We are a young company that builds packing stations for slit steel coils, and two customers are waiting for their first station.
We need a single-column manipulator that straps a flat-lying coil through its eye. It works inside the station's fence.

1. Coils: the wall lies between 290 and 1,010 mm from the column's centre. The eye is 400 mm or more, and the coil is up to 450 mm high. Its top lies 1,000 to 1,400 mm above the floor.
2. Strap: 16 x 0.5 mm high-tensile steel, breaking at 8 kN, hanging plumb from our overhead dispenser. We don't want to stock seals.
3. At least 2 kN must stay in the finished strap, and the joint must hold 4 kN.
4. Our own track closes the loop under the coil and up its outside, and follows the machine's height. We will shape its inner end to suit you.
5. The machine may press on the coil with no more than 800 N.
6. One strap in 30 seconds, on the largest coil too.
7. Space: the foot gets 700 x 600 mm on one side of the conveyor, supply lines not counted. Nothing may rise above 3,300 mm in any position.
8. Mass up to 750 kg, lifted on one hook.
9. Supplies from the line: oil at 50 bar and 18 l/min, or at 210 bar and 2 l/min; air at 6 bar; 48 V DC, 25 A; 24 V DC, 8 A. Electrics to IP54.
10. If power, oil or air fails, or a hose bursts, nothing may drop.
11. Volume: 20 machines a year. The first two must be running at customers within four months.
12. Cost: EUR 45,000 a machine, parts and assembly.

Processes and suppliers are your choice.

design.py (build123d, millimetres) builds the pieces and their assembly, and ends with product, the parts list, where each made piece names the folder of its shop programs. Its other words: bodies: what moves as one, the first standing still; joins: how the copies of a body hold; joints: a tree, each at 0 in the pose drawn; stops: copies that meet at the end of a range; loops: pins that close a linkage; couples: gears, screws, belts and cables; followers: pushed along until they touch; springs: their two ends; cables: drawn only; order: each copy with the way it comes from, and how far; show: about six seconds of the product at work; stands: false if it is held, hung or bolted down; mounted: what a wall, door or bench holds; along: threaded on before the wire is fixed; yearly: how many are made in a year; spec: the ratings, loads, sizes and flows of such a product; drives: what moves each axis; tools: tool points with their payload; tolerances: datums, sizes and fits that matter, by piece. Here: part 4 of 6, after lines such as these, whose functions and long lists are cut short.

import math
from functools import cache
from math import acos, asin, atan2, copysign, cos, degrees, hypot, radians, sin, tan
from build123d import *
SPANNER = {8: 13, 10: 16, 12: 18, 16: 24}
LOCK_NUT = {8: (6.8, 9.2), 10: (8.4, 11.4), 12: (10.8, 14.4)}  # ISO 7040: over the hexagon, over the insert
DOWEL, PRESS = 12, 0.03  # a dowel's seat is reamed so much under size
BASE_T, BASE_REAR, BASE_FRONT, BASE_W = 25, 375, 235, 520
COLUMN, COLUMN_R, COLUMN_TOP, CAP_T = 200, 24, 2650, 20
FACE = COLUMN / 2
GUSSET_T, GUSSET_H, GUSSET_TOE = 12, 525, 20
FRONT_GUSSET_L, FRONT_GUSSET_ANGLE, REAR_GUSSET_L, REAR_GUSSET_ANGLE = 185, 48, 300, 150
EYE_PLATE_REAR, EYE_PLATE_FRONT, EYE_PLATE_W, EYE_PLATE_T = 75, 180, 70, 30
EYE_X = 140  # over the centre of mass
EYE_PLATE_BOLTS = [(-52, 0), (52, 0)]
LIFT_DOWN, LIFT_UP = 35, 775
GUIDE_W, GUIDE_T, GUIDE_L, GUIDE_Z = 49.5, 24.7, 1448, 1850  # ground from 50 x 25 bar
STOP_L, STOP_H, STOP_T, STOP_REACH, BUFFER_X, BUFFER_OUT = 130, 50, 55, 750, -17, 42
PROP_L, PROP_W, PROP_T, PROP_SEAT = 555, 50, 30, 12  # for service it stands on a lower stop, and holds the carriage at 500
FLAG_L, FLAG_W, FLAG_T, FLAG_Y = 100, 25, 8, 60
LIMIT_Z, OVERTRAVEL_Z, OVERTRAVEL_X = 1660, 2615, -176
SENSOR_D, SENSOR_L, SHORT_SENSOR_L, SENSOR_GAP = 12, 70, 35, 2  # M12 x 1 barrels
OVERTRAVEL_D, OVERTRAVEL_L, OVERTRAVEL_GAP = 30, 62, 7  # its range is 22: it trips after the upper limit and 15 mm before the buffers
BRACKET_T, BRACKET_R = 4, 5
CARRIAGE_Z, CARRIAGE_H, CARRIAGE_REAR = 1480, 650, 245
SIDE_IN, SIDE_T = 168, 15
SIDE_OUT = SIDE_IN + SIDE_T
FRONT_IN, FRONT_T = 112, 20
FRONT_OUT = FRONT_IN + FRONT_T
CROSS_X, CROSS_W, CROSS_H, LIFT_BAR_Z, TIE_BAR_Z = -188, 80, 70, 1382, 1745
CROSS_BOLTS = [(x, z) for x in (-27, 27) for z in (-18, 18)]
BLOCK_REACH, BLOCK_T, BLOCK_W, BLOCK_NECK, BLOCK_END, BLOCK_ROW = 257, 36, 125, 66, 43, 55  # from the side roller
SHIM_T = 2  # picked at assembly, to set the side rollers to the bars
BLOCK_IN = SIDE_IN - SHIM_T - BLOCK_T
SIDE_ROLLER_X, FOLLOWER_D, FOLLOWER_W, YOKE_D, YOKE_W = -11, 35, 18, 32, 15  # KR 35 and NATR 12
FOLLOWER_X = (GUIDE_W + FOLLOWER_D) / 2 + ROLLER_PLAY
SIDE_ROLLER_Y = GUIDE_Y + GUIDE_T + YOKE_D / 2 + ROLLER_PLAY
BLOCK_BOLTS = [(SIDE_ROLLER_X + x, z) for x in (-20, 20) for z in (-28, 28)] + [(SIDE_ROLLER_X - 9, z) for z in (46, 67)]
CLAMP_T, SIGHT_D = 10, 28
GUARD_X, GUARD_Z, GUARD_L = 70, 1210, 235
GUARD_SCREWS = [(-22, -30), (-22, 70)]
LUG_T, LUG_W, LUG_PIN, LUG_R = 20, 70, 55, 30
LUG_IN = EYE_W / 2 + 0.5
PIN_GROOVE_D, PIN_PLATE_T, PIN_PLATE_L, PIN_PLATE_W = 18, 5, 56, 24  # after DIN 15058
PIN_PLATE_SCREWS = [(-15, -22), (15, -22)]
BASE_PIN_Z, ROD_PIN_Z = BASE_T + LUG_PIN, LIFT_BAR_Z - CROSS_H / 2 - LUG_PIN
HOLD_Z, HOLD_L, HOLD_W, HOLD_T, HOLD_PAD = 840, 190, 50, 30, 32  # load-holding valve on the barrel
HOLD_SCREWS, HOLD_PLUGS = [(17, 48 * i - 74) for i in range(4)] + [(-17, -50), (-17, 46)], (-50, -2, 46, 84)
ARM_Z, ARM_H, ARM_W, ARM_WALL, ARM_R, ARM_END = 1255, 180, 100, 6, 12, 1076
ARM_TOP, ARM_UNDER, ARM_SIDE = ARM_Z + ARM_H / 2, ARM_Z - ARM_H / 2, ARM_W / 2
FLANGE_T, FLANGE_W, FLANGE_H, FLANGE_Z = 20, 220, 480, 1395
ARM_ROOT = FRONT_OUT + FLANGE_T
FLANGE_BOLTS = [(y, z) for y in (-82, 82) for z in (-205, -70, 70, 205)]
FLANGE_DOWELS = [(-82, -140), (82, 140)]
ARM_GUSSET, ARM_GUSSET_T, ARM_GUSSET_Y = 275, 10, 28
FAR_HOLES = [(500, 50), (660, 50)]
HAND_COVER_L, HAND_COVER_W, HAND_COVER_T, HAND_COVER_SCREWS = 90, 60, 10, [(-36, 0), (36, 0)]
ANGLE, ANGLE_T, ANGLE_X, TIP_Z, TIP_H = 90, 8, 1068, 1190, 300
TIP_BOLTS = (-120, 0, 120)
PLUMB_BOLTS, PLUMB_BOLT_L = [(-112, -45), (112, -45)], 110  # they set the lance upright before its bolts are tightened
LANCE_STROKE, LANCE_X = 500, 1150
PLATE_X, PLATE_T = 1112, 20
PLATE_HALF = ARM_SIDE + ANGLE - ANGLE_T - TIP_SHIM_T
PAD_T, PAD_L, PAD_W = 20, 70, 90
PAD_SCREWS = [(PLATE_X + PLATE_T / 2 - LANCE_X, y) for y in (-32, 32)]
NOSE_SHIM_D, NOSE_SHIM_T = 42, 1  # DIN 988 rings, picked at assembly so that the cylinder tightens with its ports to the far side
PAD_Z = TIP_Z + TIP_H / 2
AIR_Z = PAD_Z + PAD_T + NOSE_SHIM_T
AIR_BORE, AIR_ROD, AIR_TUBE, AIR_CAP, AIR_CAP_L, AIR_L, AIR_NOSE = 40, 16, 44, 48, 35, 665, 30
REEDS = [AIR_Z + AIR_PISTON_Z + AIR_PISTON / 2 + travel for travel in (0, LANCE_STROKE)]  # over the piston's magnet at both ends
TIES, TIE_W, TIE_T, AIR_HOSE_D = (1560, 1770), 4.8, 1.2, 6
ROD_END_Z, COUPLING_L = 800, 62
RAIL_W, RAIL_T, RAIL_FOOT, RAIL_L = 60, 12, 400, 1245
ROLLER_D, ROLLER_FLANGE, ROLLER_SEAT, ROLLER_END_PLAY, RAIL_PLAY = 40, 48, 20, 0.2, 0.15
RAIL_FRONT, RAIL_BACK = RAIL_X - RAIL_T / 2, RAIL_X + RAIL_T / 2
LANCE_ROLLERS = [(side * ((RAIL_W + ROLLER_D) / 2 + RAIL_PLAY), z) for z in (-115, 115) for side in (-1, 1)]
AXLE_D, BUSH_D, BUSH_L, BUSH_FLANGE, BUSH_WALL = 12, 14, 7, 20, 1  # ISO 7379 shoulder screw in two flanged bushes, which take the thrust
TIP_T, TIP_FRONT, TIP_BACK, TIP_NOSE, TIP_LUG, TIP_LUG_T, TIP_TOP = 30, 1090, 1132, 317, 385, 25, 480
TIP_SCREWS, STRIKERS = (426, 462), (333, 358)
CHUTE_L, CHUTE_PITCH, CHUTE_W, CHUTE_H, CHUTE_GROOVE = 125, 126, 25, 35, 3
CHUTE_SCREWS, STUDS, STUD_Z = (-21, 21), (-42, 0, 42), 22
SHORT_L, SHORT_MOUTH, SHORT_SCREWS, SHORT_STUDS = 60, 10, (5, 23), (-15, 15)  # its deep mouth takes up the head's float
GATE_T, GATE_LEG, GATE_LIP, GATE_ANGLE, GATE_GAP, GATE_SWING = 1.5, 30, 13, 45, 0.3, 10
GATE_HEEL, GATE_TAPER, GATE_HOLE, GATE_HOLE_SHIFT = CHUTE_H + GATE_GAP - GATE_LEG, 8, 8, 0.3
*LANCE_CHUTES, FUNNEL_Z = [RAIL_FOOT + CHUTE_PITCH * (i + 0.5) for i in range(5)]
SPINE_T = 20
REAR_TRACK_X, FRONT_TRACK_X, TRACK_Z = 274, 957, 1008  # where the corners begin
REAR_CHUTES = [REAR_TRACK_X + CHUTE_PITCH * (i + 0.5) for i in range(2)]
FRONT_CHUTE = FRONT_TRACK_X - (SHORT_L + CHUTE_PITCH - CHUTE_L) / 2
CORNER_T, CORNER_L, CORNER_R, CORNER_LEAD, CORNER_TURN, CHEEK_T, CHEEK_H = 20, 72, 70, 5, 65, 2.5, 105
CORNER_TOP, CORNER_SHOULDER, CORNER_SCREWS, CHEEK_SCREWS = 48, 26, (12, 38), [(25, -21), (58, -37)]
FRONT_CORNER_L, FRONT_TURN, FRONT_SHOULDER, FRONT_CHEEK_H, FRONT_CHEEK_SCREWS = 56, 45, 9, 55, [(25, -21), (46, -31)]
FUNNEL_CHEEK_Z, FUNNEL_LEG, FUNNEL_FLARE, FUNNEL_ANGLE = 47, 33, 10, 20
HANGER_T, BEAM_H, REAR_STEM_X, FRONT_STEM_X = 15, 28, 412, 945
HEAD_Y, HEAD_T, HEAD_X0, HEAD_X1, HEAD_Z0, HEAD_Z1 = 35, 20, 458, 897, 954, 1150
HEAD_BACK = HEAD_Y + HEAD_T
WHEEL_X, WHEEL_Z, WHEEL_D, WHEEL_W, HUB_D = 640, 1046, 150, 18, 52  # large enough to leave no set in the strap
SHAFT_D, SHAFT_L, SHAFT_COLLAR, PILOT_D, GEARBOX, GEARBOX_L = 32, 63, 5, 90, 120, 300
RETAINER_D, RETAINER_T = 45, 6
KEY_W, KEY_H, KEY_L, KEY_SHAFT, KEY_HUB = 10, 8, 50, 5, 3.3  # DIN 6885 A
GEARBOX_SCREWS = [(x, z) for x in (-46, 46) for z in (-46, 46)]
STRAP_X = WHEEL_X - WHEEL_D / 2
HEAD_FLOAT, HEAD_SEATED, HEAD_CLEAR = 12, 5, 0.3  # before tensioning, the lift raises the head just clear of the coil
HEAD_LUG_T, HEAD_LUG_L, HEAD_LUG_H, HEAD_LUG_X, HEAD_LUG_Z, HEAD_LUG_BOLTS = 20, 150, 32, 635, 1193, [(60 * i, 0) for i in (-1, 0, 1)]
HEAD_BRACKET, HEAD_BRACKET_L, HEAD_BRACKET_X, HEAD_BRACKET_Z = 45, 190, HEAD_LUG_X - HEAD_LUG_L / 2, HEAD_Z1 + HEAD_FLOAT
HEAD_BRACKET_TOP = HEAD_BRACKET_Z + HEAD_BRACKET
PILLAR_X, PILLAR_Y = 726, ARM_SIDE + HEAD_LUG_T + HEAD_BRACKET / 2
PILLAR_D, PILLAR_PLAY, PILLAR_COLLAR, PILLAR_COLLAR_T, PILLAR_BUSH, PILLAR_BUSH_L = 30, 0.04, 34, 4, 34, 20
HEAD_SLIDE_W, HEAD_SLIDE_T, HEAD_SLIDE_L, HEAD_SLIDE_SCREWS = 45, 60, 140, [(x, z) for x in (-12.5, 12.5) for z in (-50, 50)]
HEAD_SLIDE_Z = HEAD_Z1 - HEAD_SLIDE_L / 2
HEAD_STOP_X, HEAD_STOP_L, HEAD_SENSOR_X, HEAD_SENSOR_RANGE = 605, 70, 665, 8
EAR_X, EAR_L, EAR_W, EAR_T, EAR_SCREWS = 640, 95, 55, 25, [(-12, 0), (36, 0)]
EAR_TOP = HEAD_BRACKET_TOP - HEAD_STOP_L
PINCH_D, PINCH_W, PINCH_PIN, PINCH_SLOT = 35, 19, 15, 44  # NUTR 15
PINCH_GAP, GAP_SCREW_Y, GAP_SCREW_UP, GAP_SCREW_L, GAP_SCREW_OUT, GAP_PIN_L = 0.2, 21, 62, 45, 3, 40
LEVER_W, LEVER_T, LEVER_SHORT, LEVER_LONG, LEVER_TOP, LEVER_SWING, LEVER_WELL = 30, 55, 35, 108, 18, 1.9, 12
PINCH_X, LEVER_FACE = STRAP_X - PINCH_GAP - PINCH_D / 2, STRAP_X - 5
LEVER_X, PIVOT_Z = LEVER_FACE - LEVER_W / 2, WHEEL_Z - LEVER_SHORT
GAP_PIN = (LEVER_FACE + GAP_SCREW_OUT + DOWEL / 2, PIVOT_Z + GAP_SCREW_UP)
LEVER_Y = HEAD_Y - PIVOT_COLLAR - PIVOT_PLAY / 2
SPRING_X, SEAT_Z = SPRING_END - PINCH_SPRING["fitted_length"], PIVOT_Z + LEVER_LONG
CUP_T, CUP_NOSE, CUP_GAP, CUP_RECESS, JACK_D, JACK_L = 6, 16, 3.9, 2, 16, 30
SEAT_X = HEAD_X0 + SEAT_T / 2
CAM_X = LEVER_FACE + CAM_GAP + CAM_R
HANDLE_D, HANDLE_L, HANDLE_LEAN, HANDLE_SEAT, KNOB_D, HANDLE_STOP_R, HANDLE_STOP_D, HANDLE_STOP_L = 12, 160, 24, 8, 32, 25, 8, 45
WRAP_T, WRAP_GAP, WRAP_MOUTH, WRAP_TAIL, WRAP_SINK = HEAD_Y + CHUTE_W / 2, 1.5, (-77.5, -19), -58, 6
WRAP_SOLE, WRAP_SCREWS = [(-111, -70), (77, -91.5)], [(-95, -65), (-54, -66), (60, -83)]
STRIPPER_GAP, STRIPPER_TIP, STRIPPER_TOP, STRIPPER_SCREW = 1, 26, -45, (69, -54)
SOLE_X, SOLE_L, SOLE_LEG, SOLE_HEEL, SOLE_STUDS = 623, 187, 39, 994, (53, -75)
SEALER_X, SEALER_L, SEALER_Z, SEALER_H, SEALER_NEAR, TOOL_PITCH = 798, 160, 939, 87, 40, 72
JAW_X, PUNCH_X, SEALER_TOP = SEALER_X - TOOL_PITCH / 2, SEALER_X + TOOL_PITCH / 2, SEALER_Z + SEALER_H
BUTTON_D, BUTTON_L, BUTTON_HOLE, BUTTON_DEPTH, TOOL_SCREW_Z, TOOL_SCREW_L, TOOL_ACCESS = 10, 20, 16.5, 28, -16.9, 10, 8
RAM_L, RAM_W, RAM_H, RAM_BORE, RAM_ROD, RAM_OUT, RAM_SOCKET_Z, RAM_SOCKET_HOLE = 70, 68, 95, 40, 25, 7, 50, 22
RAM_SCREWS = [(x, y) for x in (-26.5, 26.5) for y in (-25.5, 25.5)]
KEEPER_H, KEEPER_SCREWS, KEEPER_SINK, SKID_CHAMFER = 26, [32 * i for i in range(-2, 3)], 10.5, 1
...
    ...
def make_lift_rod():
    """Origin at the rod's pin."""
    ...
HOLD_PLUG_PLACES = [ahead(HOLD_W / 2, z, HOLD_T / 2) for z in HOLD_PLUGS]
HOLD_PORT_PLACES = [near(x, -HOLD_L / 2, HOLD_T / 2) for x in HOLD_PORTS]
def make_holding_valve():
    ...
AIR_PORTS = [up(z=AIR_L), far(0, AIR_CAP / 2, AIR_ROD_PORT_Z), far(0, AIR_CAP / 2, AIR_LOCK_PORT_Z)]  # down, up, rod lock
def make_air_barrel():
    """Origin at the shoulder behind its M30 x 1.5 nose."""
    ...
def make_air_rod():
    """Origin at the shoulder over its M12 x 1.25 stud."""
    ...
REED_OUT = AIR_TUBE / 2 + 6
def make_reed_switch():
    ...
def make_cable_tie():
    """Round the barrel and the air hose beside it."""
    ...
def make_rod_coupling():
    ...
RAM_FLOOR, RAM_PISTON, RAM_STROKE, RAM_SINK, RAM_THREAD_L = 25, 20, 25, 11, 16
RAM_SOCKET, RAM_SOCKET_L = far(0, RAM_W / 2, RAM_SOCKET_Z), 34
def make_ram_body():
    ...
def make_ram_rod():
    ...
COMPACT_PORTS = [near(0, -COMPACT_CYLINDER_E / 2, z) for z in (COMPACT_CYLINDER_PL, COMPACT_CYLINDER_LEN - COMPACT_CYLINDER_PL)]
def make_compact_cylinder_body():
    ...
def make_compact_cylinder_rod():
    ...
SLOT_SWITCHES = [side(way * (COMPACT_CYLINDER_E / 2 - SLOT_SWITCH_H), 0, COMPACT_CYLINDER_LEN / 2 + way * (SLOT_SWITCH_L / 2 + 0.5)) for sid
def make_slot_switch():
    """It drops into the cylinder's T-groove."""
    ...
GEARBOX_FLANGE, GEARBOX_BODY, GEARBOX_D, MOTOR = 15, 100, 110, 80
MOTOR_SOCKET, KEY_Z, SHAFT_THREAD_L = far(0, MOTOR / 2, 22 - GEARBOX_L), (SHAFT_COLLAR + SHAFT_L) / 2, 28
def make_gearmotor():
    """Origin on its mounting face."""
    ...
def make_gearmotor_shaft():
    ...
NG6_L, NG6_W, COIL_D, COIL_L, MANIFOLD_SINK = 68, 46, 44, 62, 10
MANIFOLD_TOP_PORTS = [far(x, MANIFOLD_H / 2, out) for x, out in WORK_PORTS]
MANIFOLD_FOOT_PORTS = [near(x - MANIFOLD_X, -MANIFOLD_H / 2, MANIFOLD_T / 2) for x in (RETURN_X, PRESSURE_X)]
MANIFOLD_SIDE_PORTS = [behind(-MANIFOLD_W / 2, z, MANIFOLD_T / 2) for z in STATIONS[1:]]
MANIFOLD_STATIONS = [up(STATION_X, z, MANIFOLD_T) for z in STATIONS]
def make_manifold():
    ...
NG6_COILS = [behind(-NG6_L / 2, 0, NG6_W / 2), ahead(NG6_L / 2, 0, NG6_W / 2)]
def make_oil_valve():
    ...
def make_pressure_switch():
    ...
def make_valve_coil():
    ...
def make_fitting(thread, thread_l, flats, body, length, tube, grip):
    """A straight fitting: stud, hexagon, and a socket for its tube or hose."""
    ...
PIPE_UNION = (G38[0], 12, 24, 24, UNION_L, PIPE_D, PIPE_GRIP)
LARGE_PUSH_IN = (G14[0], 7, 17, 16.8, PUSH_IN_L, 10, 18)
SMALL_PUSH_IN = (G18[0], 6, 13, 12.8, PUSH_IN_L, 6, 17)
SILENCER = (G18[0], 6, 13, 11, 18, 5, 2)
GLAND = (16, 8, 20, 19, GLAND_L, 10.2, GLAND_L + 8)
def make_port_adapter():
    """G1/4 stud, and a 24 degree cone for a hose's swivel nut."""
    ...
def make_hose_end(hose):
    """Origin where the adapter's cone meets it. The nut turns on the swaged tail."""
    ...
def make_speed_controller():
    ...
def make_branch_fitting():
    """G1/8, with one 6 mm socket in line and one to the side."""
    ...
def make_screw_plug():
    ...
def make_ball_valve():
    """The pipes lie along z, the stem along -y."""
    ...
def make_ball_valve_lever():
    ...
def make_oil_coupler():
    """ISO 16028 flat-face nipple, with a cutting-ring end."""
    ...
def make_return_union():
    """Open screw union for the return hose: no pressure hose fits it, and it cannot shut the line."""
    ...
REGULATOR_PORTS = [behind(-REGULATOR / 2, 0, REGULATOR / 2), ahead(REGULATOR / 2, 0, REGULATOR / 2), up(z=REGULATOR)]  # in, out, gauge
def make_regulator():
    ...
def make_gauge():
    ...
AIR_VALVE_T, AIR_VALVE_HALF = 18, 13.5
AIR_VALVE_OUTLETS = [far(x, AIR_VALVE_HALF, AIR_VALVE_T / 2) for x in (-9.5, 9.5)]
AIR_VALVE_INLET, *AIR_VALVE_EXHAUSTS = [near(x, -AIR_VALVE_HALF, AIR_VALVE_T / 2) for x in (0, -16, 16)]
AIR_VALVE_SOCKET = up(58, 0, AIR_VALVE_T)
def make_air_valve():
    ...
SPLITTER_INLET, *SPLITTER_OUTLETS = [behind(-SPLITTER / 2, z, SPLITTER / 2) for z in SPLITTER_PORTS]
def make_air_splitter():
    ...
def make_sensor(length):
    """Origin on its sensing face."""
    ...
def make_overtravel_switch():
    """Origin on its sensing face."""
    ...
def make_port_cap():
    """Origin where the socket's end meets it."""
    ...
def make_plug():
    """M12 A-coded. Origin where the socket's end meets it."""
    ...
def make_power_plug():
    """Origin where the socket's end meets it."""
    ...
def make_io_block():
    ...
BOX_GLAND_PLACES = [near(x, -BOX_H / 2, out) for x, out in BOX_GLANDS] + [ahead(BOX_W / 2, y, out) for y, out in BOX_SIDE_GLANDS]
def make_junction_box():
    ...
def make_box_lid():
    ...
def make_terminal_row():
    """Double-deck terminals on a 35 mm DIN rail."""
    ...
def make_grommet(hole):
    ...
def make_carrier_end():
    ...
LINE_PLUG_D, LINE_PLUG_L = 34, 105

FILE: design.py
def make_line_plug():
    """M23 plug to the line's cabinet. Origin where the cable enters."""
    r = LINE_PLUG_D / 2
    with BuildPart() as plug:
        turned((0, 0), (8, 0), (12, 20), (14, 22), (14, 70), (r, 72), (r, LINE_PLUG_L), (r - 4, LINE_PLUG_L), (r - 4, 85), (0, 85))
    return plug.part


AIR_COUPLER_D = 22


def make_air_coupler():
    r = AIR_COUPLER_D / 2
    with BuildPart() as coupler:
        turned((3, 0), (8, 0), (8, 18), (r, 18), (r, 34), (6, 36), (6, 52), (3, 52))
    return coupler.part


# ---------------------------------------------------------------- Places of the copies

def gusset_places(angle):
    """On two of the tube's corners, square to the corner's round."""
    corner = FACE - COLUMN_R
    return [Pos(corner if angle < 90 else -corner, way * corner, BASE_T) * Rot(0, 0, way * angle) * near(COLUMN_R, GUSSET_T / 2) for way in (-1, 1)]


def on(place, frames):
    return [place * f for f in frames]


def copies(piece, places):
    return [place * piece for place in places]


def flipped(places):
    return [place * Rot(180, 0, 0) for place in places]


def plugs(sockets, stub=12):
    return raised(sockets, stub)


EYE_PLATE = up(z=COLUMN_TOP + CAP_T)
BUFFERS = [stop * far(way * BUFFER_X, STOP_H / 2, BUFFER_OUT) for stop, way in zip(LOWER_STOPS + UPPER_STOPS, (1, -1, -1, 1))]
LUGS = [near(CROSS_X, y, BASE_PIN_Z) for y in (-LUG_IN, LUG_IN + LUG_T)]
ROD_LUGS = [near(CROSS_X, y, ROD_PIN_Z) * Rot(0, 0, 180) for y in (-LUG_IN, LUG_IN + LUG_T)]
PINS = [near(CROSS_X, 0, z) for z in (BASE_PIN_Z, ROD_PIN_Z)]
PIN_PLATES = raised([LUGS[0], ROD_LUGS[0]], LUG_T)
BARREL, HOLD = up(CROSS_X, 0, BASE_PIN_Z), behind(CROSS_X - HOLD_PAD, 0, HOLD_Z)
OVERTRAVEL = up(OVERTRAVEL_X, 0, TIE_BAR_Z + CROSS_H / 2 + LIFT_UP + OVERTRAVEL_GAP)

LOWER_Z, UPPER_Z = CARRIAGE_Z - BLOCK_REACH, CARRIAGE_Z + BLOCK_REACH
RIGHT_BLOCKS = [near(0, -BLOCK_IN, LOWER_Z), far_flipped(0, BLOCK_IN, UPPER_Z)]
LEFT_BLOCKS = [near(0, -BLOCK_IN, UPPER_Z) * Rot(0, 0, 180), far(0, BLOCK_IN, LOWER_Z)]
HANDED_BLOCKS = [(block, 1) for block in RIGHT_BLOCKS] + [(block, -1) for block in LEFT_BLOCKS]
FOLLOWERS = [block * down(x, BLOCK_ROW) for block, _ in HANDED_BLOCKS for x in (-FOLLOWER_X, FOLLOWER_X)]
SIDE_ROLLERS = [block * ahead(hand * SIDE_ROLLER_X, 0, SIDE_ROLLER_Y - BLOCK_IN) for block, hand in HANDED_BLOCKS]
CLAMP_OUT = BLOCK_T + SHIM_T + SIDE_T + CLAMP_T
SHIMS, CLAMPS = (raised(RIGHT_BLOCKS, top - t) + [block * Pos(0, 0, top) * Rot(0, 180, 0) for block in LEFT_BLOCKS] for top, t in ((BLOCK_T + SHIM_T, SHIM_T), (CLAMP_OUT, CLAMP_T)))
BLOCK_SCREWS = [block * Pos(hand * x, z, CLAMP_OUT) for block, hand in HANDED_BLOCKS for x, z in BLOCK_BOLTS]
CROSS_SCREWS = each([side(CROSS_X, way * SIDE_OUT, z) for side, way in ((near, -1), (far, 1)) for z in (LIFT_BAR_Z, TIE_BAR_Z)], CROSS_BOLTS)
GUARD = near(GUARD_X - BEND, -SIDE_OUT, GUARD_Z)
LIMITS = [ahead(FACE + FLAG_T + SENSOR_GAP, y, LIMIT_Z) for y in (-FLAG_Y, FLAG_Y)]

FLANGE = ahead(FRONT_OUT, 0, FLANGE_Z)
ANGLE_OUT = ARM_SIDE + ANGLE
TIP_BOLT_PLACES = [side(PLATE_X + PLATE_T / 2, way * ANGLE_OUT, TIP_Z + z) for side, way in ((near, -1), (far, 1)) for z in TIP_BOLTS]
TIP_SHIMS = [side(PLATE_X + PLATE_T / 2, way * PLATE_HALF, TIP_Z) for side, way in ((near, -1), (far, 1))]
PLUMB_NUTS = spots(ahead(PLATE_X + PLATE_T, 0, TIP_Z), PLUMB_BOLTS)
ROLLER_AXLES = [behind(PLATE_X, y, TIP_Z + z) for y, z in LANCE_ROLLERS]
AIR, PAD = up(LANCE_X, 0, AIR_Z), up(LANCE_X, 0, PAD_Z)
INFEED_AXLES = [near(x, INFEED_SEAT / 2, z) for x, z in INFEED_ROLLERS]
BUSHES = [axle * side(z=seat / 2 + way * roller_half(seat)) for axles, seat in ((ROLLER_AXLES, ROLLER_SEAT), (INFEED_AXLES, INFEED_SEAT))
          for axle in axles for side, way in ((up, 1), (down, -1))]
STRAP_SENSOR = ahead(STRAP_X + SENSOR_GAP, 0, STRAP_SENSOR_Z)

hanging, standing = frame((-1, 0, 0), (0, 0, -1)), frame((0, 0, 1), (-1, 0, 0))
inward, outward = frame((0, 0, 1), (0, 1, 0)), frame((0, 0, 1), (0, -1, 0))
SPINE_X = RAIL_FRONT - SPINE_T
CHUTES = [standing(SPINE_X, 0, z) for z in LANCE_CHUTES] + [hanging(x, 0, TRACK_Z) for x in REAR_CHUTES]
SHORT_CHUTE, SOLE = hanging(FRONT_CHUTE, 0, TRACK_Z), hanging(SOLE_X, 0, SOLE_Z)


def both_sides(*places):
    return [place * Rot(0, 0, turn) for place in places for turn in (0, 180)]


GATE_SIDES = [*[(side, GATE_LEG, STUDS) for side in both_sides(*CHUTES)], *[(side, GATE_LEG, SHORT_STUDS) for side in both_sides(SHORT_CHUTE)], (SOLE, SOLE_LEG, SOLE_STUDS)]
GATES = [side * inward(0, -CHUTE_W / 2 - GATE_T, GATE_HEEL + leg) for side, leg, _ in GATE_SIDES]
GATE_HEELS = [side * ahead(0, -CHUTE_W / 2, GATE_HEEL) for side, _, _ in GATE_SIDES]
STUD_ROWS = [[side * near(x, -CHUTE_W / 2, STUD_Z) for x in studs] for side, _, studs in GATE_SIDES]
STUD_PLACES = sum(STUD_ROWS, [])
FUNNEL_SIDES = both_sides(standing(SPINE_X, 0, FUNNEL_Z))
FUNNEL_CHEEKS = [side * outward(0, -CORNER_T / 2, FUNNEL_CHEEK_Z) for side in FUNNEL_SIDES]
FUNNEL_SCREWS = [side * near(x, -CORNER_T / 2 - CHEEK_T, STUD_Z) for side in FUNNEL_SIDES for x in STUDS]
CORNERS = [far(REAR_TRACK_X, -CORNER_T / 2, TRACK_Z), near(FRONT_TRACK_X, CORNER_T / 2, TRACK_Z)]
CHEEKS = [corner * Pos(0, 0, z) for corner in CORNERS for z in (-CHEEK_T, CORNER_T)]

CHEEK_SCREW_PLACES = [corner * side(x, y, z) for corner, screws in zip(CORNERS, (CHEEK_SCREWS, FRONT_CHEEK_SCREWS))
                      for side, z in ((down, -CHEEK_T), (up, CORNER_T + CHEEK_T)) for x, y in screws]
TRACK_SCREWS = [up(x, 0, TRACK_Z + BEAM_H) for x in REAR_TRACK_SCREWS + FRONT_TRACK_SCREWS]

FLOAT_GUIDES, POSTS = ([up(x, FLOAT_Y, z) for x in FLOATS] for z in (FLOAT_TOP, POST_Z))
SHOE_PINS = [near(x, FLOAT_Y, SHOE_Z + SHOE_PIN_Z) for x in FLOATS]
SHOE_SENSOR_NUTS = [guide * sensor for guide, sensor in zip(FLOAT_GUIDES, GUIDE_SENSORS)]
SHOE_SENSORS = [nut * up(z=POST_R + SHOE_SENSOR_GAP - width / 2) for nut, width in zip(SHOE_SENSOR_NUTS, (FLOAT_GUIDE_T, FLOAT_GUIDE_W))]

HEAD = near(0, HEAD_Y)  # points on it are (x, z)
HEAD_LUG, HEAD_SLIDE = far(HEAD_LUG_X, ARM_SIDE, HEAD_LUG_Z), up(PILLAR_X, PILLAR_Y, HEAD_SLIDE_Z)
PILLAR_BUSHES = [HEAD_SLIDE * up(z=z) for z in (-HEAD_SLIDE_L / 2, HEAD_SLIDE_L / 2 - PILLAR_BUSH_L)]
HEAD_SENSOR = up(HEAD_SENSOR_X, PILLAR_Y, EAR_TOP + HEAD_SEATED + HEAD_SENSOR_RANGE)
GAP_NUT = behind(LEVER_FACE - LEVER_W, GAP_SCREW_Y, GAP_PIN[1])
GEARMOTOR, WHEEL, WRAP = near(WHEEL_X, HEAD_BACK, WHEEL_Z), far_flipped(WHEEL_X, 0, WHEEL_Z), near(WHEEL_X, HEAD_Y, WHEEL_Z)
LEVER, LEVER_AXLE, AXLE_TAIL = near(LEVER_X, LEVER_Y, PIVOT_Z), near(LEVER_X, HEAD_Y, PIVOT_Z), far(LEVER_X, HEAD_BACK, PIVOT_Z)
PINCH_ROLLER, SPRING = near(PINCH_X, 0, WHEEL_Z), ahead(SPRING_X, 0, SEAT_Z)
CAM = far_flipped(CAM_X, HEAD_Y, SEAT_Z) * Rot(0, 0, HANDLE_LEAN)
HANDLE = CAM * far(0, HANDLE_SEAT, HANDLE_Z)
SEALER, TOOLS, ANVIL = (up(SEALER_X, 0, z) for z in (SEALER_Z, TOOL_TOP, SEALER_Z + ANVIL_CLEAR))
RAMS = [up(x, 0, SEALER_TOP) for x in (JAW_X, PUNCH_X)]
TOOL_SCREWS = [near(x, 0.02 - BUTTON_D / 2 - TOOL_SCREW_L, TOOL_TOP + TOOL_SCREW_Z) for x in (JAW_X, PUNCH_X)]
SLIDER_RODS = [far(SEALER_X + x, HEAD_Y, SLIDER_Z + SLIDER_BORE_Z) for x in SLIDERS]
SLIDER_BUSHES = [rod * up(z=SLIDER_Y - HEAD_Y + y) for rod in SLIDER_RODS for y in (SLIDER_L / 2 - SLIDER_BUSH_L, -SLIDER_L / 2)]
DOG_SCREWS = [SEALER * down(x, DOG_SCREW_Y, SLIDER_SEAT_Z - SLIDER_GROOVE_D / 2 - DOG_SCREW_L) for x in SLIDERS]
COMPACT_PLACE = far_flipped(SEALER_X, HEAD_BACK, COMPACT_Z)
ANVIL_YOKE = up(SEALER_X, ANVIL_YOKE_Y + ANVIL_YOKE_T / 2, ANVIL_TOP)
TRIP_AXLE_PLACE = ahead(SEALER_X + SEALER_L / 2, TRIP_Y, TRIP_Z)
TRIP_SPRING, TRIP_SENSOR = far(TRIP_X, TRIP_Y + TRIP_BACK, TRIP_SPRING_Z), far(TRIP_X, TRIP_Y + TRIP_BACK + TRIP_SENSOR_GAP, TRIP_SENSOR_Z)
STANDOFFS = spots(HEAD, [*FEED_STANDOFFS, SEALER_STANDOFF])


def from_behind(points):
    return [far(x, HEAD_BACK, z) for x, z in points]


OIL_VALVES = on(MANIFOLD, MANIFOLD_STATIONS)
COILS = on(OIL_VALVES[0], NG6_COILS) + [valve * NG6_COILS[0] for valve in OIL_VALVES[1:]]
ADAPTERS = on(HOLD, HOLD_PORT_PLACES) + on(MANIFOLD, MANIFOLD_TOP_PORTS) + raised(RAMS, RAM_H)
LIFT_HOSE_ENDS, HOSE_ENDS = raised(ADAPTERS[:4], ADAPTER_L), raised(ADAPTERS[4:], ADAPTER_L)
BALL_VALVE = up(PRESSURE_X, PIPE_Y, BALL_VALVE_Z)
RETURN_UNION, OIL_COUPLER = [near(x, PIPE_Y - PIPE_OUT, PIPE_Z) for x in (RETURN_X, PRESSURE_X)]
REGULATOR_PLACE = REGULATOR_PLATE * Pos(0, 0, REGULATOR_PLATE_T)
LARGE_PUSH_INS = on(REGULATOR_PLACE, REGULATOR_PORTS[:2]) + [SPLITTER_PLACE * SPLITTER_INLET]
SMALL_PUSH_INS = (on(SPLITTER_PLACE, SPLITTER_OUTLETS) + on(COMPACT_PLACE, COMPACT_PORTS)
                  + on(ANVIL_VALVE, [AIR_VALVE_INLET, *AIR_VALVE_OUTLETS]) + [LANCE_VALVE * AIR_VALVE_INLET])
LANCE_TEES = on(LANCE_VALVE, AIR_VALVE_OUTLETS)  # down, up
SPEED_CONTROLLERS, SHUTTLE_VALVE = [AIR * AIR_PORTS[0], AIR * AIR_PORTS[1] * Rot(0, 0, 180)], AIR * AIR_PORTS[2] * Rot(0, 0, 90)
PRESSURE_SWITCHES = on(MANIFOLD, MANIFOLD_SIDE_PORTS)
SILENCERS = [valve * port for valve in (ANVIL_VALVE, LANCE_VALVE) for port in AIR_VALVE_EXHAUSTS]
GLANDS = on(BOX, BOX_GLAND_PLACES) + COLUMN_GLAND_HOLES
CARRIER_ENDS = [up(*CARRIER_FOOT), up(*CARRIER_ARM)]
FOOT_PLUGS = plugs(raised(COILS, COIL_L)) + plugs([BARREL * TRANSDUCER], 13) + plugs([OVERTRAVEL], OVERTRAVEL_L + 12) + plugs(PRESSURE_SWITCHES, PRESSURE_SWITCH_L + 12)
IO_SOCKETS, SPARE_SOCKETS = plugs(each(IO_BLOCKS, IO_PORTS, IO_T)), (1, 19)
IO_PLUGS = [place for i, place in enumerate(IO_SOCKETS) if i not in SPARE_SOCKETS]
ARM_PLUGS = plugs([valve * AIR_VALVE_SOCKET for valve in (ANVIL_VALVE, LANCE_VALVE)]) + plugs([STRAP_SENSOR], SENSOR_L) + plugs([ram * RAM_SOCKET for ram in RAMS], RAM_SOCKET_L)
POWER_PLUG, = plugs([GEARMOTOR * MOTOR_SOCKET])
REED_LEADS = [up(LANCE_X - REED_OUT, 0, REEDS[0] + 14), down(LANCE_X - REED_OUT, 0, REEDS[1] - 14)]
LINE_PLUGS = [behind(x, y, LINE_PLUG_D / 2) for x, y in FLOOR_PLUGS]
AIR_COUPLER = behind(*FLOOR_COUPLER, AIR_COUPLER_D / 2)

if __name__ == "__main__":
    assembly = Compound(children=[
        up() * make_base_plate(),  # Base plate-1
        up(z=BASE_T) * make_column(),  # Column-1
        *copies(make_front_gusset(), gusset_places(FRONT_GUSSET_ANGLE)),  # Front gusset
        *copies(make_rear_gusset(), gusset_places(REAR_GUSSET_ANGLE)),  # Rear gusset
        up(z=COLUMN_TOP) * make_column_cap(),  # Column cap-1
        *copies(make_cylinder_lug(), LUGS),  # Base lug
        *copies(make_guide_pad(), GUIDE_PADS),  # Guide pad
        EYE_PLATE * make_eye_plate(),  # Eye plate-1
        *copies(make_hex_bolt(16, 50), spots(EYE_PLATE, EYE_PLATE_BOLTS, EYE_PLATE_T)),  # Eye plate bolt
        EYE_PLATE * up(EYE_X, 0, EYE_PLATE_T) * make_eye_bolt(),  # Lifting eye-1
        *copies(make_guide_bar(), GUIDES),  # Guide bar
        *copies(make_sunk_screw(10, 40), raised(GUIDE_HOLES, GUIDE_T)),  # Guide screw
        *copies(make_stop_block(), LOWER_STOPS + UPPER_STOPS),  # Stop block
        *copies(make_hex_bolt(12, 70), raised(STOP_HOLES, STOP_T)),  # Stop bolt
        *copies(make_buffer(), BUFFERS),  # End buffer
        PROP * make_service_prop(),  # Service prop-1
        *copies(make_cap_screw(8, 40), raised(PROP_HOLES, PROP_T)),  # Prop screw
        *copies(make_limit_flag(), FLAG_PLACES),  # Limit flag
        *copies(make_sunk_screw(6, 20), raised(FLAG_HOLES, FLAG_T)),  # Flag screw
        OVERTRAVEL_BRACKET * make_overtravel_bracket(),  # Overtravel bracket-1
        SHELF * make_carrier_shelf(),  # Carrier shelf-1
        *copies(make_cap_screw(8, 16), raised(OVERTRAVEL_HOLES, BRACKET_T) + raised(SHELF_HOLES, SHELF_T)),  # Bracket screw
        OVERTRAVEL * make_overtravel_switch(),  # Overtravel switch-1
        *copies(make_nut(OVERTRAVEL_D, 5, 36), [up(OVERTRAVEL_X, 0, OVERTRAVEL_Z), down(OVERTRAVEL_X, 0, OVERTRAVEL_Z - BRACKET_T)]),  # Overtravel nut

        BARREL * make_lift_barrel(),  # Lift cylinder barrel-1
        up(CROSS_X, 0, ROD_PIN_Z) * make_lift_rod(),  # Lift cylinder rod-1
        *copies(make_cylinder_pin(), PINS),  # Cylinder pin
        *copies(make_pin_plate(), PIN_PLATES),  # Pin plate
        *copies(make_cap_screw(6, 16), each(PIN_PLATES, PIN_PLATE_SCREWS, PIN_PLATE_T)),  # Pin plate screw
        HOLD * make_holding_valve(),  # Load-holding valve-1
        *copies(make_cap_screw(6, 40), spots(HOLD, HOLD_SCREWS, HOLD_T)),  # Holding valve screw
        *copies(make_screw_plug(), on(HOLD, HOLD_PLUG_PLACES)),  # Screw plug

        *copies(make_side_plate(), [near(0, y, CARRIAGE_Z) for y in (-SIDE_IN, SIDE_OUT)]),  # Side plate
        ahead(FRONT_IN, 0, CARRIAGE_Z) * make_front_plate(),  # Front plate-1
        *copies(make_cross_bar(), [up(CROSS_X, 0, z) for z in (LIFT_BAR_Z, TIE_BAR_Z)]),  # Cross bar
        *copies(make_cylinder_lug(), ROD_LUGS),  # Rod lug
        *copies(make_cap_screw(10, 35), CROSS_SCREWS),  # Cross bar screw
        *copies(make_right_roller_block(), RIGHT_BLOCKS),  # Right roller block
        *copies(make_left_roller_block(), LEFT_BLOCKS),  # Left roller block
        *copies(make_roller_shim(), SHIMS),  # Roller shim
        *copies(make_clamp_plate(), CLAMPS),  # Clamp plate
        *copies(make_cap_screw(8, 40), BLOCK_SCREWS),  # Roller block screw
        *copies(make_follower_stud(), FOLLOWERS),  # Cam follower stud
        *copies(make_follower_ring(), FOLLOWERS),  # Cam follower ring
        *copies(make_yoke_sleeve(DOWEL, YOKE_W), SIDE_ROLLERS),  # Yoke roller sleeve
        *copies(make_yoke_ring(DOWEL, YOKE_W, YOKE_D), SIDE_ROLLERS),  # Yoke roller ring
        *copies(make_dowel(DOWEL, 60), raised(SIDE_ROLLERS, -30)),  # Long dowel
        GUARD * make_carrier_guard(),  # Carrier guard-1
        *copies(make_cap_screw(6, 16), spots(GUARD, GUARD_SCREWS, BRACKET_T)),  # Guard screw
        *copies(make_sensor(SHORT_SENSOR_L), LIMITS),  # Limit switch

        FLANGE * make_arm_flange(),  # Arm flange-1
        up(ARM_ROOT, 0, ARM_Z) * make_arm_tube(),  # Arm tube-1
        *copies(make_arm_gusset(), [near(ARM_ROOT, y + ARM_GUSSET_T / 2, ARM_TOP) for y in (-ARM_GUSSET_Y, ARM_GUSSET_Y)]),  # Arm gusset
        *copies(make_tip_angle(), [up(ANGLE_X, -ANGLE_OUT, TIP_Z), down(ANGLE_X, ANGLE_OUT, TIP_Z)]),  # Tip angle
        near(REAR_STEM_X, HANGER_T / 2, TRACK_Z) * make_rear_hanger(),  # Rear hanger-1
        near(FRONT_STEM_X, HANGER_T / 2, TRACK_Z) * make_front_hanger(),  # Front hanger-1
        HEAD_LUG * make_head_lug(),  # Head lug-1
        *copies(make_float_pad(), FLOAT_GUIDES),  # Float pad
        *copies(make_dowel(DOWEL, 36), spots(FLANGE, FLANGE_DOWELS, -18)),  # Short dowel
        *copies(make_ring(17, 30, 3), spots(FLANGE, FLANGE_BOLTS, FLANGE_T)),  # Arm washer
        *copies(make_hex_bolt(16, 40), spots(FLANGE, FLANGE_BOLTS, FLANGE_T + 3)),  # Arm bolt
        HAND_COVER * make_hand_hole_cover(),  # Hand hole cover-1
        *copies(make_sunk_screw(6, 16), spots(HAND_COVER, HAND_COVER_SCREWS, HAND_COVER_T)),  # Hand hole screw

        up(STRAP_X, 0, ARM_TOP) * make_infeed_base(),  # Infeed base-1
        near(STRAP_X, INFEED_SEAT / 2 + INFEED_T, INFEED_Z) * make_infeed_upright(),  # Infeed upright-1
        ahead(TAB_X, 0, STRAP_SENSOR_Z) * make_sensor_tab(),  # Sensor tab-1
        up(STRAP_X, 0, STRAP_TUBE_Z) * make_strap_tube(),  # Strap tube-1
        *copies(make_cap_screw(6, 16), raised(INFEED_HOLES, INFEED_T)),  # Infeed screw
        *copies(make_infeed_roller(), raised(INFEED_AXLES, INFEED_SEAT / 2)),  # Infeed roller
        *copies(make_shoulder_screw(AXLE_D, INFEED_SEAT), INFEED_AXLES),  # Infeed axle
        STRAP_SENSOR * make_sensor(SENSOR_L),  # Strap sensor-1

        ahead(PLATE_X, 0, TIP_Z) * make_roller_plate(),  # Roller plate-1
        *copies(make_tip_shim(), TIP_SHIMS),  # Tip shim
        *copies(make_hex_bolt(10, 30), TIP_BOLT_PLACES),  # Tip bolt
        *copies(make_hex_bolt(10, PLUMB_BOLT_L), spots(ahead(ANGLE_X + ANGLE_T, 0, TIP_Z), PLUMB_BOLTS, PLUMB_BOLT_L)),  # Plumb bolt
        *copies(make_nut(10, LOCK_NUT[10][0], SPANNER[10]), PLUMB_NUTS),  # Plumb nut

        *copies(make_lance_roller(), raised(ROLLER_AXLES, ROLLER_SEAT / 2)),  # Lance roller
        *copies(make_flanged_bush(), BUSHES),  # Roller bush
        *copies(make_shoulder_screw(AXLE_D, ROLLER_SEAT), ROLLER_AXLES),  # Roller axle
        PAD * make_cylinder_pad(),  # Cylinder pad-1
        *copies(make_cap_screw(8, 35), spots(PAD, PAD_SCREWS, PAD_T)),  # Pad screw
        PAD * up(z=PAD_T) * make_ring(AIR_NOSE, NOSE_SHIM_D, NOSE_SHIM_T),  # Nose shim-1
        AIR * make_air_barrel(),  # Lance cylinder barrel-1
        up(LANCE_X, 0, ROD_END_Z) * make_air_rod(),  # Lance cylinder rod-1
        *copies(make_reed_switch(), [up(LANCE_X, 0, z) * Rot(0, 0, -90) for z in REEDS]),  # Reed switch
        *copies(make_cable_tie(), [up(LANCE_X, 0, z) for z in TIES]),  # Cable tie
        up(LANCE_X, 0, ROD_END_Z - COUPLING_L) * make_rod_coupling(),  # Rod coupling-1
        up(LANCE_X, 0, TIP_LUG + TIP_LUG_T) * make_extension_rod(),  # Extension rod-1
        down(LANCE_X, 0, TIP_LUG) * make_lock_nut(12),  # Rod nut-1
        ahead(RAIL_FRONT, 0, RAIL_FOOT) * make_lance_rail(),  # Lance rail-1
        ahead(SPINE_X, 0, RAIL_FOOT) * make_lance_spine(),  # Lance spine-1
        near(RAIL_BACK, TIP_T / 2, RAIL_FOOT) * make_lance_tip(),  # Lance tip-1
        *copies(make_cap_screw(8, 35), [ahead(TIP_BACK, 0, z) for z in TIP_SCREWS]),  # Lance tip screw
        *copies(make_hex_bolt(8, 55), [behind(TIP_FRONT, 0, z) for z in STRIKERS]),  # Striker bolt
        *copies(make_lock_nut(8), [ahead(TIP_BACK, 0, z) for z in STRIKERS]),  # Striker nut

        *copies(make_strap_chute(), CHUTES),  # Strap chute
        SHORT_CHUTE * make_short_chute(),  # Short chute-1
        *copies(make_strap_gate(), GATES[:-3]),  # Strap gate
        *copies(make_short_gate(), GATES[-3:-1]),  # Short gate
        GATES[-1] * make_sole_gate(),  # Sole gate-1
        *copies(make_gate_stud(), STUD_PLACES),  # Gate stud
        *copies(make_gate_spring(), raised(STUD_PLACES, GATE_T)),  # Gate spring
        *copies(make_sunk_screw(6, 45), [ahead(RAIL_BACK, 0, z) for z in LANCE_CHUTE_SCREWS]),  # Chute screw
        outward(SPINE_X, CORNER_T / 2, FUNNEL_Z) * make_lance_funnel(),  # Lance funnel-1
        *copies(make_funnel_cheek(), FUNNEL_CHEEKS),  # Funnel cheek
        *copies(make_cap_screw(5, 10), FUNNEL_SCREWS),  # Funnel screw
        CORNERS[0] * make_corner_core(),  # Corner core-1
        *copies(make_corner_cheek(), CHEEKS[:2]),  # Corner cheek
        CORNERS[1] * make_front_corner_core(),  # Front corner core-1
        *copies(make_front_corner_cheek(), CHEEKS[2:]),  # Front corner cheek
        *copies(make_button_screw(5, 10), CHEEK_SCREW_PLACES),  # Cheek screw with thread lock
        *copies(make_cap_screw(6, 40), TRACK_SCREWS),  # Track screw

        near(SHOE_X, FLOAT_Y + SHOE_T / 2, SHOE_Z) * make_contact_shoe(),  # Contact shoe-1
        *copies(make_float_post(), POSTS),  # Float post
        *copies(make_dowel(SHOE_PIN, SHOE_T), raised(SHOE_PINS, -SHOE_T / 2)),  # Shoe pin
        *copies(make_cap_screw(6, 8), [post * far(0, POST_R - 1, POST_STOP_Z) for post in POSTS]),  # Float stop screw
        *copies(make_float_spring(), raised(POSTS, POST_L - POST_WELL)),  # Float spring
        FLOAT_GUIDES[0] * make_float_guide(),  # Float guide-1
        FLOAT_GUIDES[1] * make_sensor_guide(),  # Sensor guide-1
        *copies(make_sunk_screw(6, 25), each(FLOAT_GUIDES, FLOAT_SCREWS, FLOAT_PAD_T)),  # Float guide screw
        *copies(make_sensor(SHORT_SENSOR_L), SHOE_SENSORS),  # Shoe sensor

        up(PILLAR_X, PILLAR_Y, HEAD_BRACKET_Z) * make_head_bracket(),  # Head bracket-1
        *copies(make_cap_screw(12, 60), spots(HEAD_LUG, HEAD_LUG_BOLTS, HEAD_LUG_T + HEAD_BRACKET)),  # Head screw
        down(PILLAR_X, PILLAR_Y, HEAD_BRACKET_TOP) * make_head_pillar(),  # Head pillar-1
        up(HEAD_STOP_X, PILLAR_Y, HEAD_BRACKET_Z) * make_ring(SLIDER_ROD, SLIDER_BUSH + PRESS, SLIDER_BUSH_L),  # Head stop bush-1
        up(HEAD_STOP_X, PILLAR_Y, EAR_TOP) * make_shoulder_screw(SLIDER_ROD, HEAD_STOP_L),  # Head stop screw-1
        HEAD_SENSOR * make_sensor(SENSOR_L),  # Head sensor-1
        HEAD_SLIDE * make_head_slide(),  # Head slide-1
        *copies(make_ring(PILLAR_D, PILLAR_BUSH + PRESS, PILLAR_BUSH_L), PILLAR_BUSHES),  # Pillar bush
        *copies(make_sunk_screw(10, 35), spots(HEAD, HEAD_SLIDE_BOLTS)),  # Head slide screw
        far_flipped(EAR_X, HEAD_BACK, EAR_TOP - EAR_T / 2) * make_head_ear(),  # Head ear-1
        *copies(make_cap_screw(8, 70), raised(from_behind(EAR_BOLTS), EAR_W)),  # Head ear screw

        GEARMOTOR * make_head_plate(),  # Head plate-1
        GEARMOTOR * make_gearmotor(),  # Feed gearmotor-1
        GEARMOTOR * make_gearmotor_shaft(),  # Feed gearmotor shaft-1
        *copies(make_cap_screw(8, 30), spots(GEARMOTOR * down(z=-GEARBOX_FLANGE), GEARBOX_SCREWS)),  # Gearbox screw
        GEARMOTOR * ahead(SHAFT_D / 2 - KEY_SHAFT, 0, KEY_Z) * Rot(0, 0, 90) * make_key(),  # Wheel key-1
        WHEEL * make_feed_wheel(),  # Feed wheel-1
        near(WHEEL_X, -WHEEL_W / 2, WHEEL_Z) * make_wheel_retainer(),  # Wheel retainer-1
        near(WHEEL_X, -WHEEL_W / 2 - RETAINER_T, WHEEL_Z) * make_cap_screw(12, 30),  # Wheel screw-1
        LEVER * make_pinch_lever(),  # Pinch lever-1
        PINCH_ROLLER * make_yoke_sleeve(PINCH_PIN, PINCH_W),  # Pinch roller sleeve-1
        PINCH_ROLLER * make_yoke_ring(PINCH_PIN, PINCH_W, PINCH_D),  # Pinch roller ring-1
        near(PINCH_X, LEVER_Y, WHEEL_Z) * make_roller_pin(),  # Roller pin-1
        GAP_NUT * up(z=GAP_SCREW_L - LEVER_W - GAP_SCREW_OUT) * make_set_screw(8, GAP_SCREW_L),  # Gap screw-1
        GAP_NUT * make_nut(8, LOCK_NUT[8][0], SPANNER[8]),  # Gap nut-1
        near(GAP_PIN[0], HEAD_BACK, GAP_PIN[1]) * make_dowel(DOWEL, GAP_PIN_L),  # Gap pin-1
        LEVER_AXLE * make_lever_axle(),  # Lever axle-1
        AXLE_TAIL * make_wheel_retainer(),  # Axle retainer-1
        AXLE_TAIL * up(z=RETAINER_T) * make_cap_screw(12, 30),  # Axle screw-1
        LEVER_AXLE * up(z=AXLE_END) * make_ring(10.5, 30, 2.5),  # Lever washer-1
        LEVER_AXLE * up(z=AXLE_END + 2.5) * make_cap_screw(10, 20),  # Lever screw-1
        SPRING * make_pinch_spring(),  # Pinch spring-1
        SPRING * make_spring_cup(),  # Spring cup-1
        SPRING * down(z=CUP_RECESS - CUP_T - JACK_L) * make_set_screw(JACK_D, JACK_L),  # Jack screw-1
        near(SEAT_X, HEAD_Y, SEAT_Z) * make_spring_seat(),  # Spring seat-1
        *copies(make_cap_screw(8, 35), from_behind(SEAT_BOLTS)),  # Seat screw
        CAM * make_release_cam(),  # Release cam-1
        CAM * up(z=HEAD_T) * make_cam_spacer(),  # Cam spacer-1
        HANDLE * make_release_handle(),  # Release handle-1
        *copies(make_dowel(HANDLE_STOP_D, HANDLE_STOP_L), [far(x, HEAD_Y, z) for x, z in HANDLE_STOPS]),  # Handle stop pin
        WRAP * make_wrap_guide(),  # Wrap guide-1
        WRAP * make_strap_stripper(),  # Strap stripper-1
        *copies(make_cap_screw(5, 60), spots(WRAP, [*WRAP_SCREWS, STRIPPER_SCREW], WRAP_T - WRAP_SINK)),  # Wrap guide screw
        SEALER * make_tool_guide(),  # Tool guide-1
        *copies(make_cap_screw(10, 35), from_behind(SEALER_BOLTS)),  # Tool guide screw
        SEALER * make_keeper(),  # Keeper-1
        *copies(make_cap_screw(10, 35), [SEALER * down(x, KEEPER_Y, KEEPER_SINK) for x in KEEPER_SCREWS]),  # Keeper screw
        *copies(make_dowel(KEEPER_DOWEL, KEEPER_DOWEL_L), spots(SEALER, KEEPER_DOWELS, KEEPER_H - KEEPER_DOWEL_L / 2)),  # Keeper dowel
        *copies(make_grease_nipple_nipple(), spots(SEALER * near(y=-SEALER_NEAR), GREASE_POINTS)),  # Grease nipple
        *copies(make_ram_body(), RAMS),  # Block cylinder body
        *copies(make_ram_rod(), raised(RAMS, -RAM_OUT)),  # Block cylinder rod
        *copies(make_cap_screw(8, 100), each(RAMS, RAM_SCREWS, RAM_H - RAM_SINK)),  # Block cylinder screw
        *copies(make_shoulder_screw(BUTTON_D, BUTTON_L), [TOOLS * down(x) for x in RAM_PLACES]),  # Tool button
        *copies(make_set_screw(6, TOOL_SCREW_L), TOOL_SCREWS),  # Tool screw
        TOOLS * make_strap_gripper(),  # Strap gripper-1
        TOOLS * make_sealing_punch(),  # Sealing punch-1
        ANVIL * make_anvil(),  # Anvil-1
        *copies(make_carrier_shim(), [up(SEALER_X + x, SLIDER_Y, ANVIL_TOP) for x in SLIDERS]),  # Carrier shim
        *copies(make_anvil_carrier(), [up(SEALER_X + x, SLIDER_Y, SLIDER_Z) for x in SLIDERS]),  # Anvil carrier
        *copies(make_ring(SLIDER_ROD, SLIDER_BUSH + PRESS, SLIDER_BUSH_L), SLIDER_BUSHES),  # Carrier bush
        *copies(make_carrier_rod(), SLIDER_RODS),  # Carrier rod
        *copies(make_dog_screw(), DOG_SCREWS),  # Carrier rod set screw
        *copies(make_ring(STOP_WASHER_HOLE, STOP_WASHER_D, STOP_WASHER_T), raised(SLIDER_RODS, SLIDER_ROD_L)),  # Carrier stop washer
        *copies(make_cap_screw(8, 16), raised(SLIDER_RODS, SLIDER_ROD_L + STOP_WASHER_T)),  # Carrier stop screw with thread lock
        ANVIL_YOKE * make_anvil_yoke(),  # Anvil yoke-1
        *copies(make_button_screw(8, 20), [ANVIL * down(x, y, ANVIL_SINK) for x, y in ANVIL_HOLES]),  # Anvil screw
        far(SEALER_X, ANVIL_YOKE_Y + ANVIL_YOKE_T, COMPACT_Z) * make_cap_screw(8, 30),  # Anvil rod screw-1
        COMPACT_PLACE * make_compact_cylinder_body(),  # Anvil cylinder body-1
        COMPACT_PLACE * up(z=COMPACT_OUT) * make_compact_cylinder_rod(),  # Anvil cylinder rod-1
        *copies(make_slot_switch(), on(COMPACT_PLACE, SLOT_SWITCHES)),  # Anvil switch
        *copies(make_cap_screw(5, 90), spots(COMPACT_PLACE, COMPACT_SCREWS, COMPACT_CYLINDER_LEN)),  # Anvil cylinder screw
        TRIP_AXLE_PLACE * up(z=(TRIP_SEAT - TRIP_T) / 2) * make_strap_stop(),  # Strap stop-1
        TRIP_AXLE_PLACE * make_shoulder_screw(TRIP_AXLE, TRIP_SEAT),  # Stop axle-1
        TRIP_SPRING * make_gate_spring(),  # Stop spring-1
        TRIP_SENSOR * make_sensor(SHORT_SENSOR_L),  # Stop sensor-1
        *copies(make_standoff(), STANDOFFS),  # Cover standoff
        FEED_COVER * make_feed_cover(),  # Feed cover-1
        SEALER_COVER * make_sealer_cover(),  # Sealer cover-1
        *copies(make_button_screw(6, 12), spots(HEAD, [*FEED_STANDOFFS, SEALER_STANDOFF, SEALER_COVER_SCREW], STANDOFF_L + COVER_T)),  # Cover screw

        MANIFOLD * make_manifold(),  # Oil manifold-1
        *copies(make_cap_screw(8, 60), raised(MANIFOLD_HOLES, MANIFOLD_T - MANIFOLD_SINK)),  # Manifold screw
        OIL_VALVES[0] * make_oil_valve(),  # Lift valve-1
        *copies(make_oil_valve(), OIL_VALVES[1:]),  # Head valve
        *copies(make_valve_coil(), COILS[:2]),  # Lift valve coil
        *copies(make_valve_coil(), COILS[2:]),  # Head valve coil
        *copies(make_cap_screw(5, 50), each(OIL_VALVES, NG6_SCREWS, NG6_W - 4)),  # Oil valve screw
        *copies(make_pressure_switch(), PRESSURE_SWITCHES),  # Pressure switch
        *copies(make_port_adapter(), ADAPTERS),  # Port adapter
        *copies(make_hose_end(LIFT_HOSE_D), LIFT_HOSE_ENDS),  # Lift hose end
        *copies(make_hose_end(HEAD_HOSE_D), HOSE_ENDS),  # Hose end
        *copies(make_fitting(*PIPE_UNION), on(MANIFOLD, MANIFOLD_FOOT_PORTS)),  # Pipe union
        up(RETURN_X, PIPE_Y, PIPE_TOP) * make_return_pipe(),  # Return pipe-1
        up(PRESSURE_X, PIPE_Y, PIPE_TOP) * make_pressure_pipe(),  # Pressure pipe-1

        up(PRESSURE_X, PIPE_Y, PIPE_Z + ELBOW_DROP) * make_pressure_elbow(),  # Pressure elbow-1
        *copies(make_pipe_clamp(), [down(PIPE_CLAMP_X, -FACE, PIPE_CLAMP_Z + PIPE_CLAMP_T), up(PIPE_CLAMP_X, 2 * PIPE_Y + FACE, PIPE_CLAMP_Z)]),  # Pipe clamp
        PIPE_CLAMP_HOLE * up(z=-2 * (PIPE_Y + FACE)) * make_cap_screw(8, 70),  # Pipe clamp screw-1
        BALL_VALVE * make_ball_valve(),  # Ball valve-1
        BALL_VALVE * make_ball_valve_lever(),  # Ball valve lever-1
        OIL_COUPLER * make_oil_coupler(),  # Oil coupler-1
        RETURN_UNION * make_return_union(),  # Return union-1

        REGULATOR_PLATE * make_regulator_plate(),  # Regulator plate-1
        *copies(make_cap_screw(8, 20), raised(REGULATOR_PLATE_HOLES, REGULATOR_PLATE_T)),  # Regulator plate screw
        REGULATOR_PLACE * make_regulator(),  # Air regulator-1
        *copies(make_cap_screw(5, 60), spots(REGULATOR_PLACE, REGULATOR_SCREWS, REGULATOR)),  # Regulator screw
        REGULATOR_PLACE * REGULATOR_PORTS[2] * make_gauge(),  # Pressure gauge-1
        SPLITTER_PLACE * make_air_splitter(),  # Air splitter-1
        *copies(make_cap_screw(5, 30), raised(SPLITTER_HOLES, SPLITTER)),  # Splitter screw
        *copies(make_air_valve(), [ANVIL_VALVE, LANCE_VALVE]),  # Air valve
        *copies(make_cap_screw(3, 25), raised(AIR_VALVE_HOLES, AIR_VALVE_T)),  # Air valve screw
        *copies(make_fitting(*LARGE_PUSH_IN), LARGE_PUSH_INS),  # Large push-in fitting
        *copies(make_fitting(*SMALL_PUSH_IN), SMALL_PUSH_INS),  # Small push-in fitting
        *copies(make_fitting(*SILENCER), SILENCERS[:2]),  # Exhaust throttle
        *copies(make_fitting(*SILENCER), SILENCERS[2:]),  # Silencer
        *copies(make_speed_controller(), SPEED_CONTROLLERS),  # Speed controller
        *copies(make_branch_fitting(), LANCE_TEES),  # Push-in tee
        SHUTTLE_VALVE * make_branch_fitting(),  # Shuttle valve-1
        AIR_COUPLER * make_air_coupler(),  # Air coupler-1

        CARRIER_PLATE * make_carrier_plate(),  # Carrier plate-1
        *copies(make_cap_screw(6, 10), raised(CARRIER_PLATE_HOLES, BRACKET_T)),  # Carrier plate screw with thread lock
        *copies(make_carrier_end(), CARRIER_ENDS),  # Carrier end
        *copies(make_nut(CARRIER_THREAD, 9, 60), [end * down(z=-t) for end, t in zip(CARRIER_ENDS, (SHELF_T, BRACKET_T))]),  # Carrier nut
        BOX * make_junction_box(),  # Junction box-1
        *copies(make_cap_screw(6, 16), raised(BOX_HOLES, BOX_WALL)),  # Box screw
        BOX * up(z=TERMINAL_BOSS) * make_terminal_row(),  # Terminal row-1
        *copies(make_cap_screw(5, 10), spots(BOX, TERMINAL_SCREWS, TERMINAL_BOSS + 4)),  # Terminal rail screw
        BOX * up(z=BOX_T) * make_box_lid(),  # Box lid-1
        *copies(make_cap_screw(5, 16), spots(BOX, BOX_LID_SCREWS, BOX_T + BOX_LID)),  # Lid screw
        *copies(make_grommet(GROMMET_HOLE), GROMMETS),  # Hose grommet
        *copies(make_grommet(FAR_HOLES[0][1]), CABLE_GROMMETS),  # Cable grommet
        *copies(make_fitting(*GLAND), GLANDS),  # Cable gland
        *copies(make_io_block(), IO_BLOCKS),  # IO block
        *copies(make_cap_screw(5, 16), raised(IO_HOLES, 10)),  # IO block screw
        *copies(make_nut(SENSOR_D, 6, SPANNER[12]), [*[ahead(FRONT_OUT, y, LIMIT_Z) for y in (-FLAG_Y, FLAG_Y)], ahead(TAB_X + TAB_T, 0, STRAP_SENSOR_Z),
                                                     *SHOE_SENSOR_NUTS, *from_behind([(TRIP_X, TRIP_SENSOR_Z)]), up(HEAD_SENSOR_X, PILLAR_Y, HEAD_BRACKET_TOP)]),  # Sensor nut
        *copies(make_plug(), FOOT_PLUGS + IO_PLUGS + ARM_PLUGS),  # Plug
        *copies(make_port_cap(), [IO_SOCKETS[i] for i in SPARE_SOCKETS]),  # Port cap
        POWER_PLUG * make_power_plug(),  # Motor plug-1
        LINE_PLUGS[0] * make_line_plug(),  # Line plug-1
        LINE_PLUGS[1] * make_line_plug(),  # Signal plug-1
    ])


# ---------------------------------------------------------------- Cables and hoses

def tip(place, out=0):
    """The point so far out along a place's z."""
    return tuple((place * Pos(0, 0, out)).position)


def axis(place):
    return tuple(round(v, 6) + 0.0 for v in Plane(place).z_dir)


def laid(body, d, *corners):
    """A run through corners, each rounded to a little over three diameters or more."""
    points = [Vector(c) for c in corners]
    run = [(points[0], points[1] - points[0])]
    for i, (a, b, c) in enumerate(zip(points, points[1:], points[2:])):
        before, after = b - a, c - b
        room = min(before.length * (0.98 if i == 0 else 0.49), after.length * (0.98 if i == len(points) - 3 else 0.49))
        turn = radians(before.get_angle(after))
        cut = min(room, 4.5 * d * max(tan(turn / 2), 0.4))
        before, after = before.normalized(), after.normalized()
        crown = [(b + (after - before).normalized() * cut * tan(turn / 4), before + after)] if turn > 0.8 else []
        run += [(b - before * cut, before), *crown, (b + after * cut, after)]
    run.append((points[-1], points[-1] - points[-2]))
    kept = [p for p, q in zip(run, run[1:]) if (p[0] - q[0]).length > 0.6 * d or p is run[0]] + run[-1:]
    return [[body, [round(v, 1) for v in p], [round(v, 3) for v in way.normalized()]] for p, way in kept]


def hung(body, *points):
    """A free curve through points; the first and last only set its heading."""
    points = [Vector(p) for p in points]
    return [[body, [round(v, 1) for v in b], [round(v, 3) for v in ((c - b).normalized() + (b - a).normalized()).normalized()]] for a, b, c in zip(points, points[1:], points[2:])]


def bowed(body, start, middle, end):
    """Straight up from start, over a half circle down to middle, under another, and straight up to end."""
    middle, rise = Vector(middle), Vector(0, 0, 1)
    first, last = (Vector(x, y, middle.Z) for x, y, _ in (start, end))
    bows = [Edge.make_tangent_arc(first, rise, middle), Edge.make_tangent_arc(middle, -rise, last)]
    run = [(start, rise), *[(bow @ (i / 6), bow % (i / 6)) for bow in bows for i in range(6)], (last, rise), (end, rise)]
    return [[body, [round(v, 1) for v in p], [round(v, 3) for v in way]] for p, way in run]
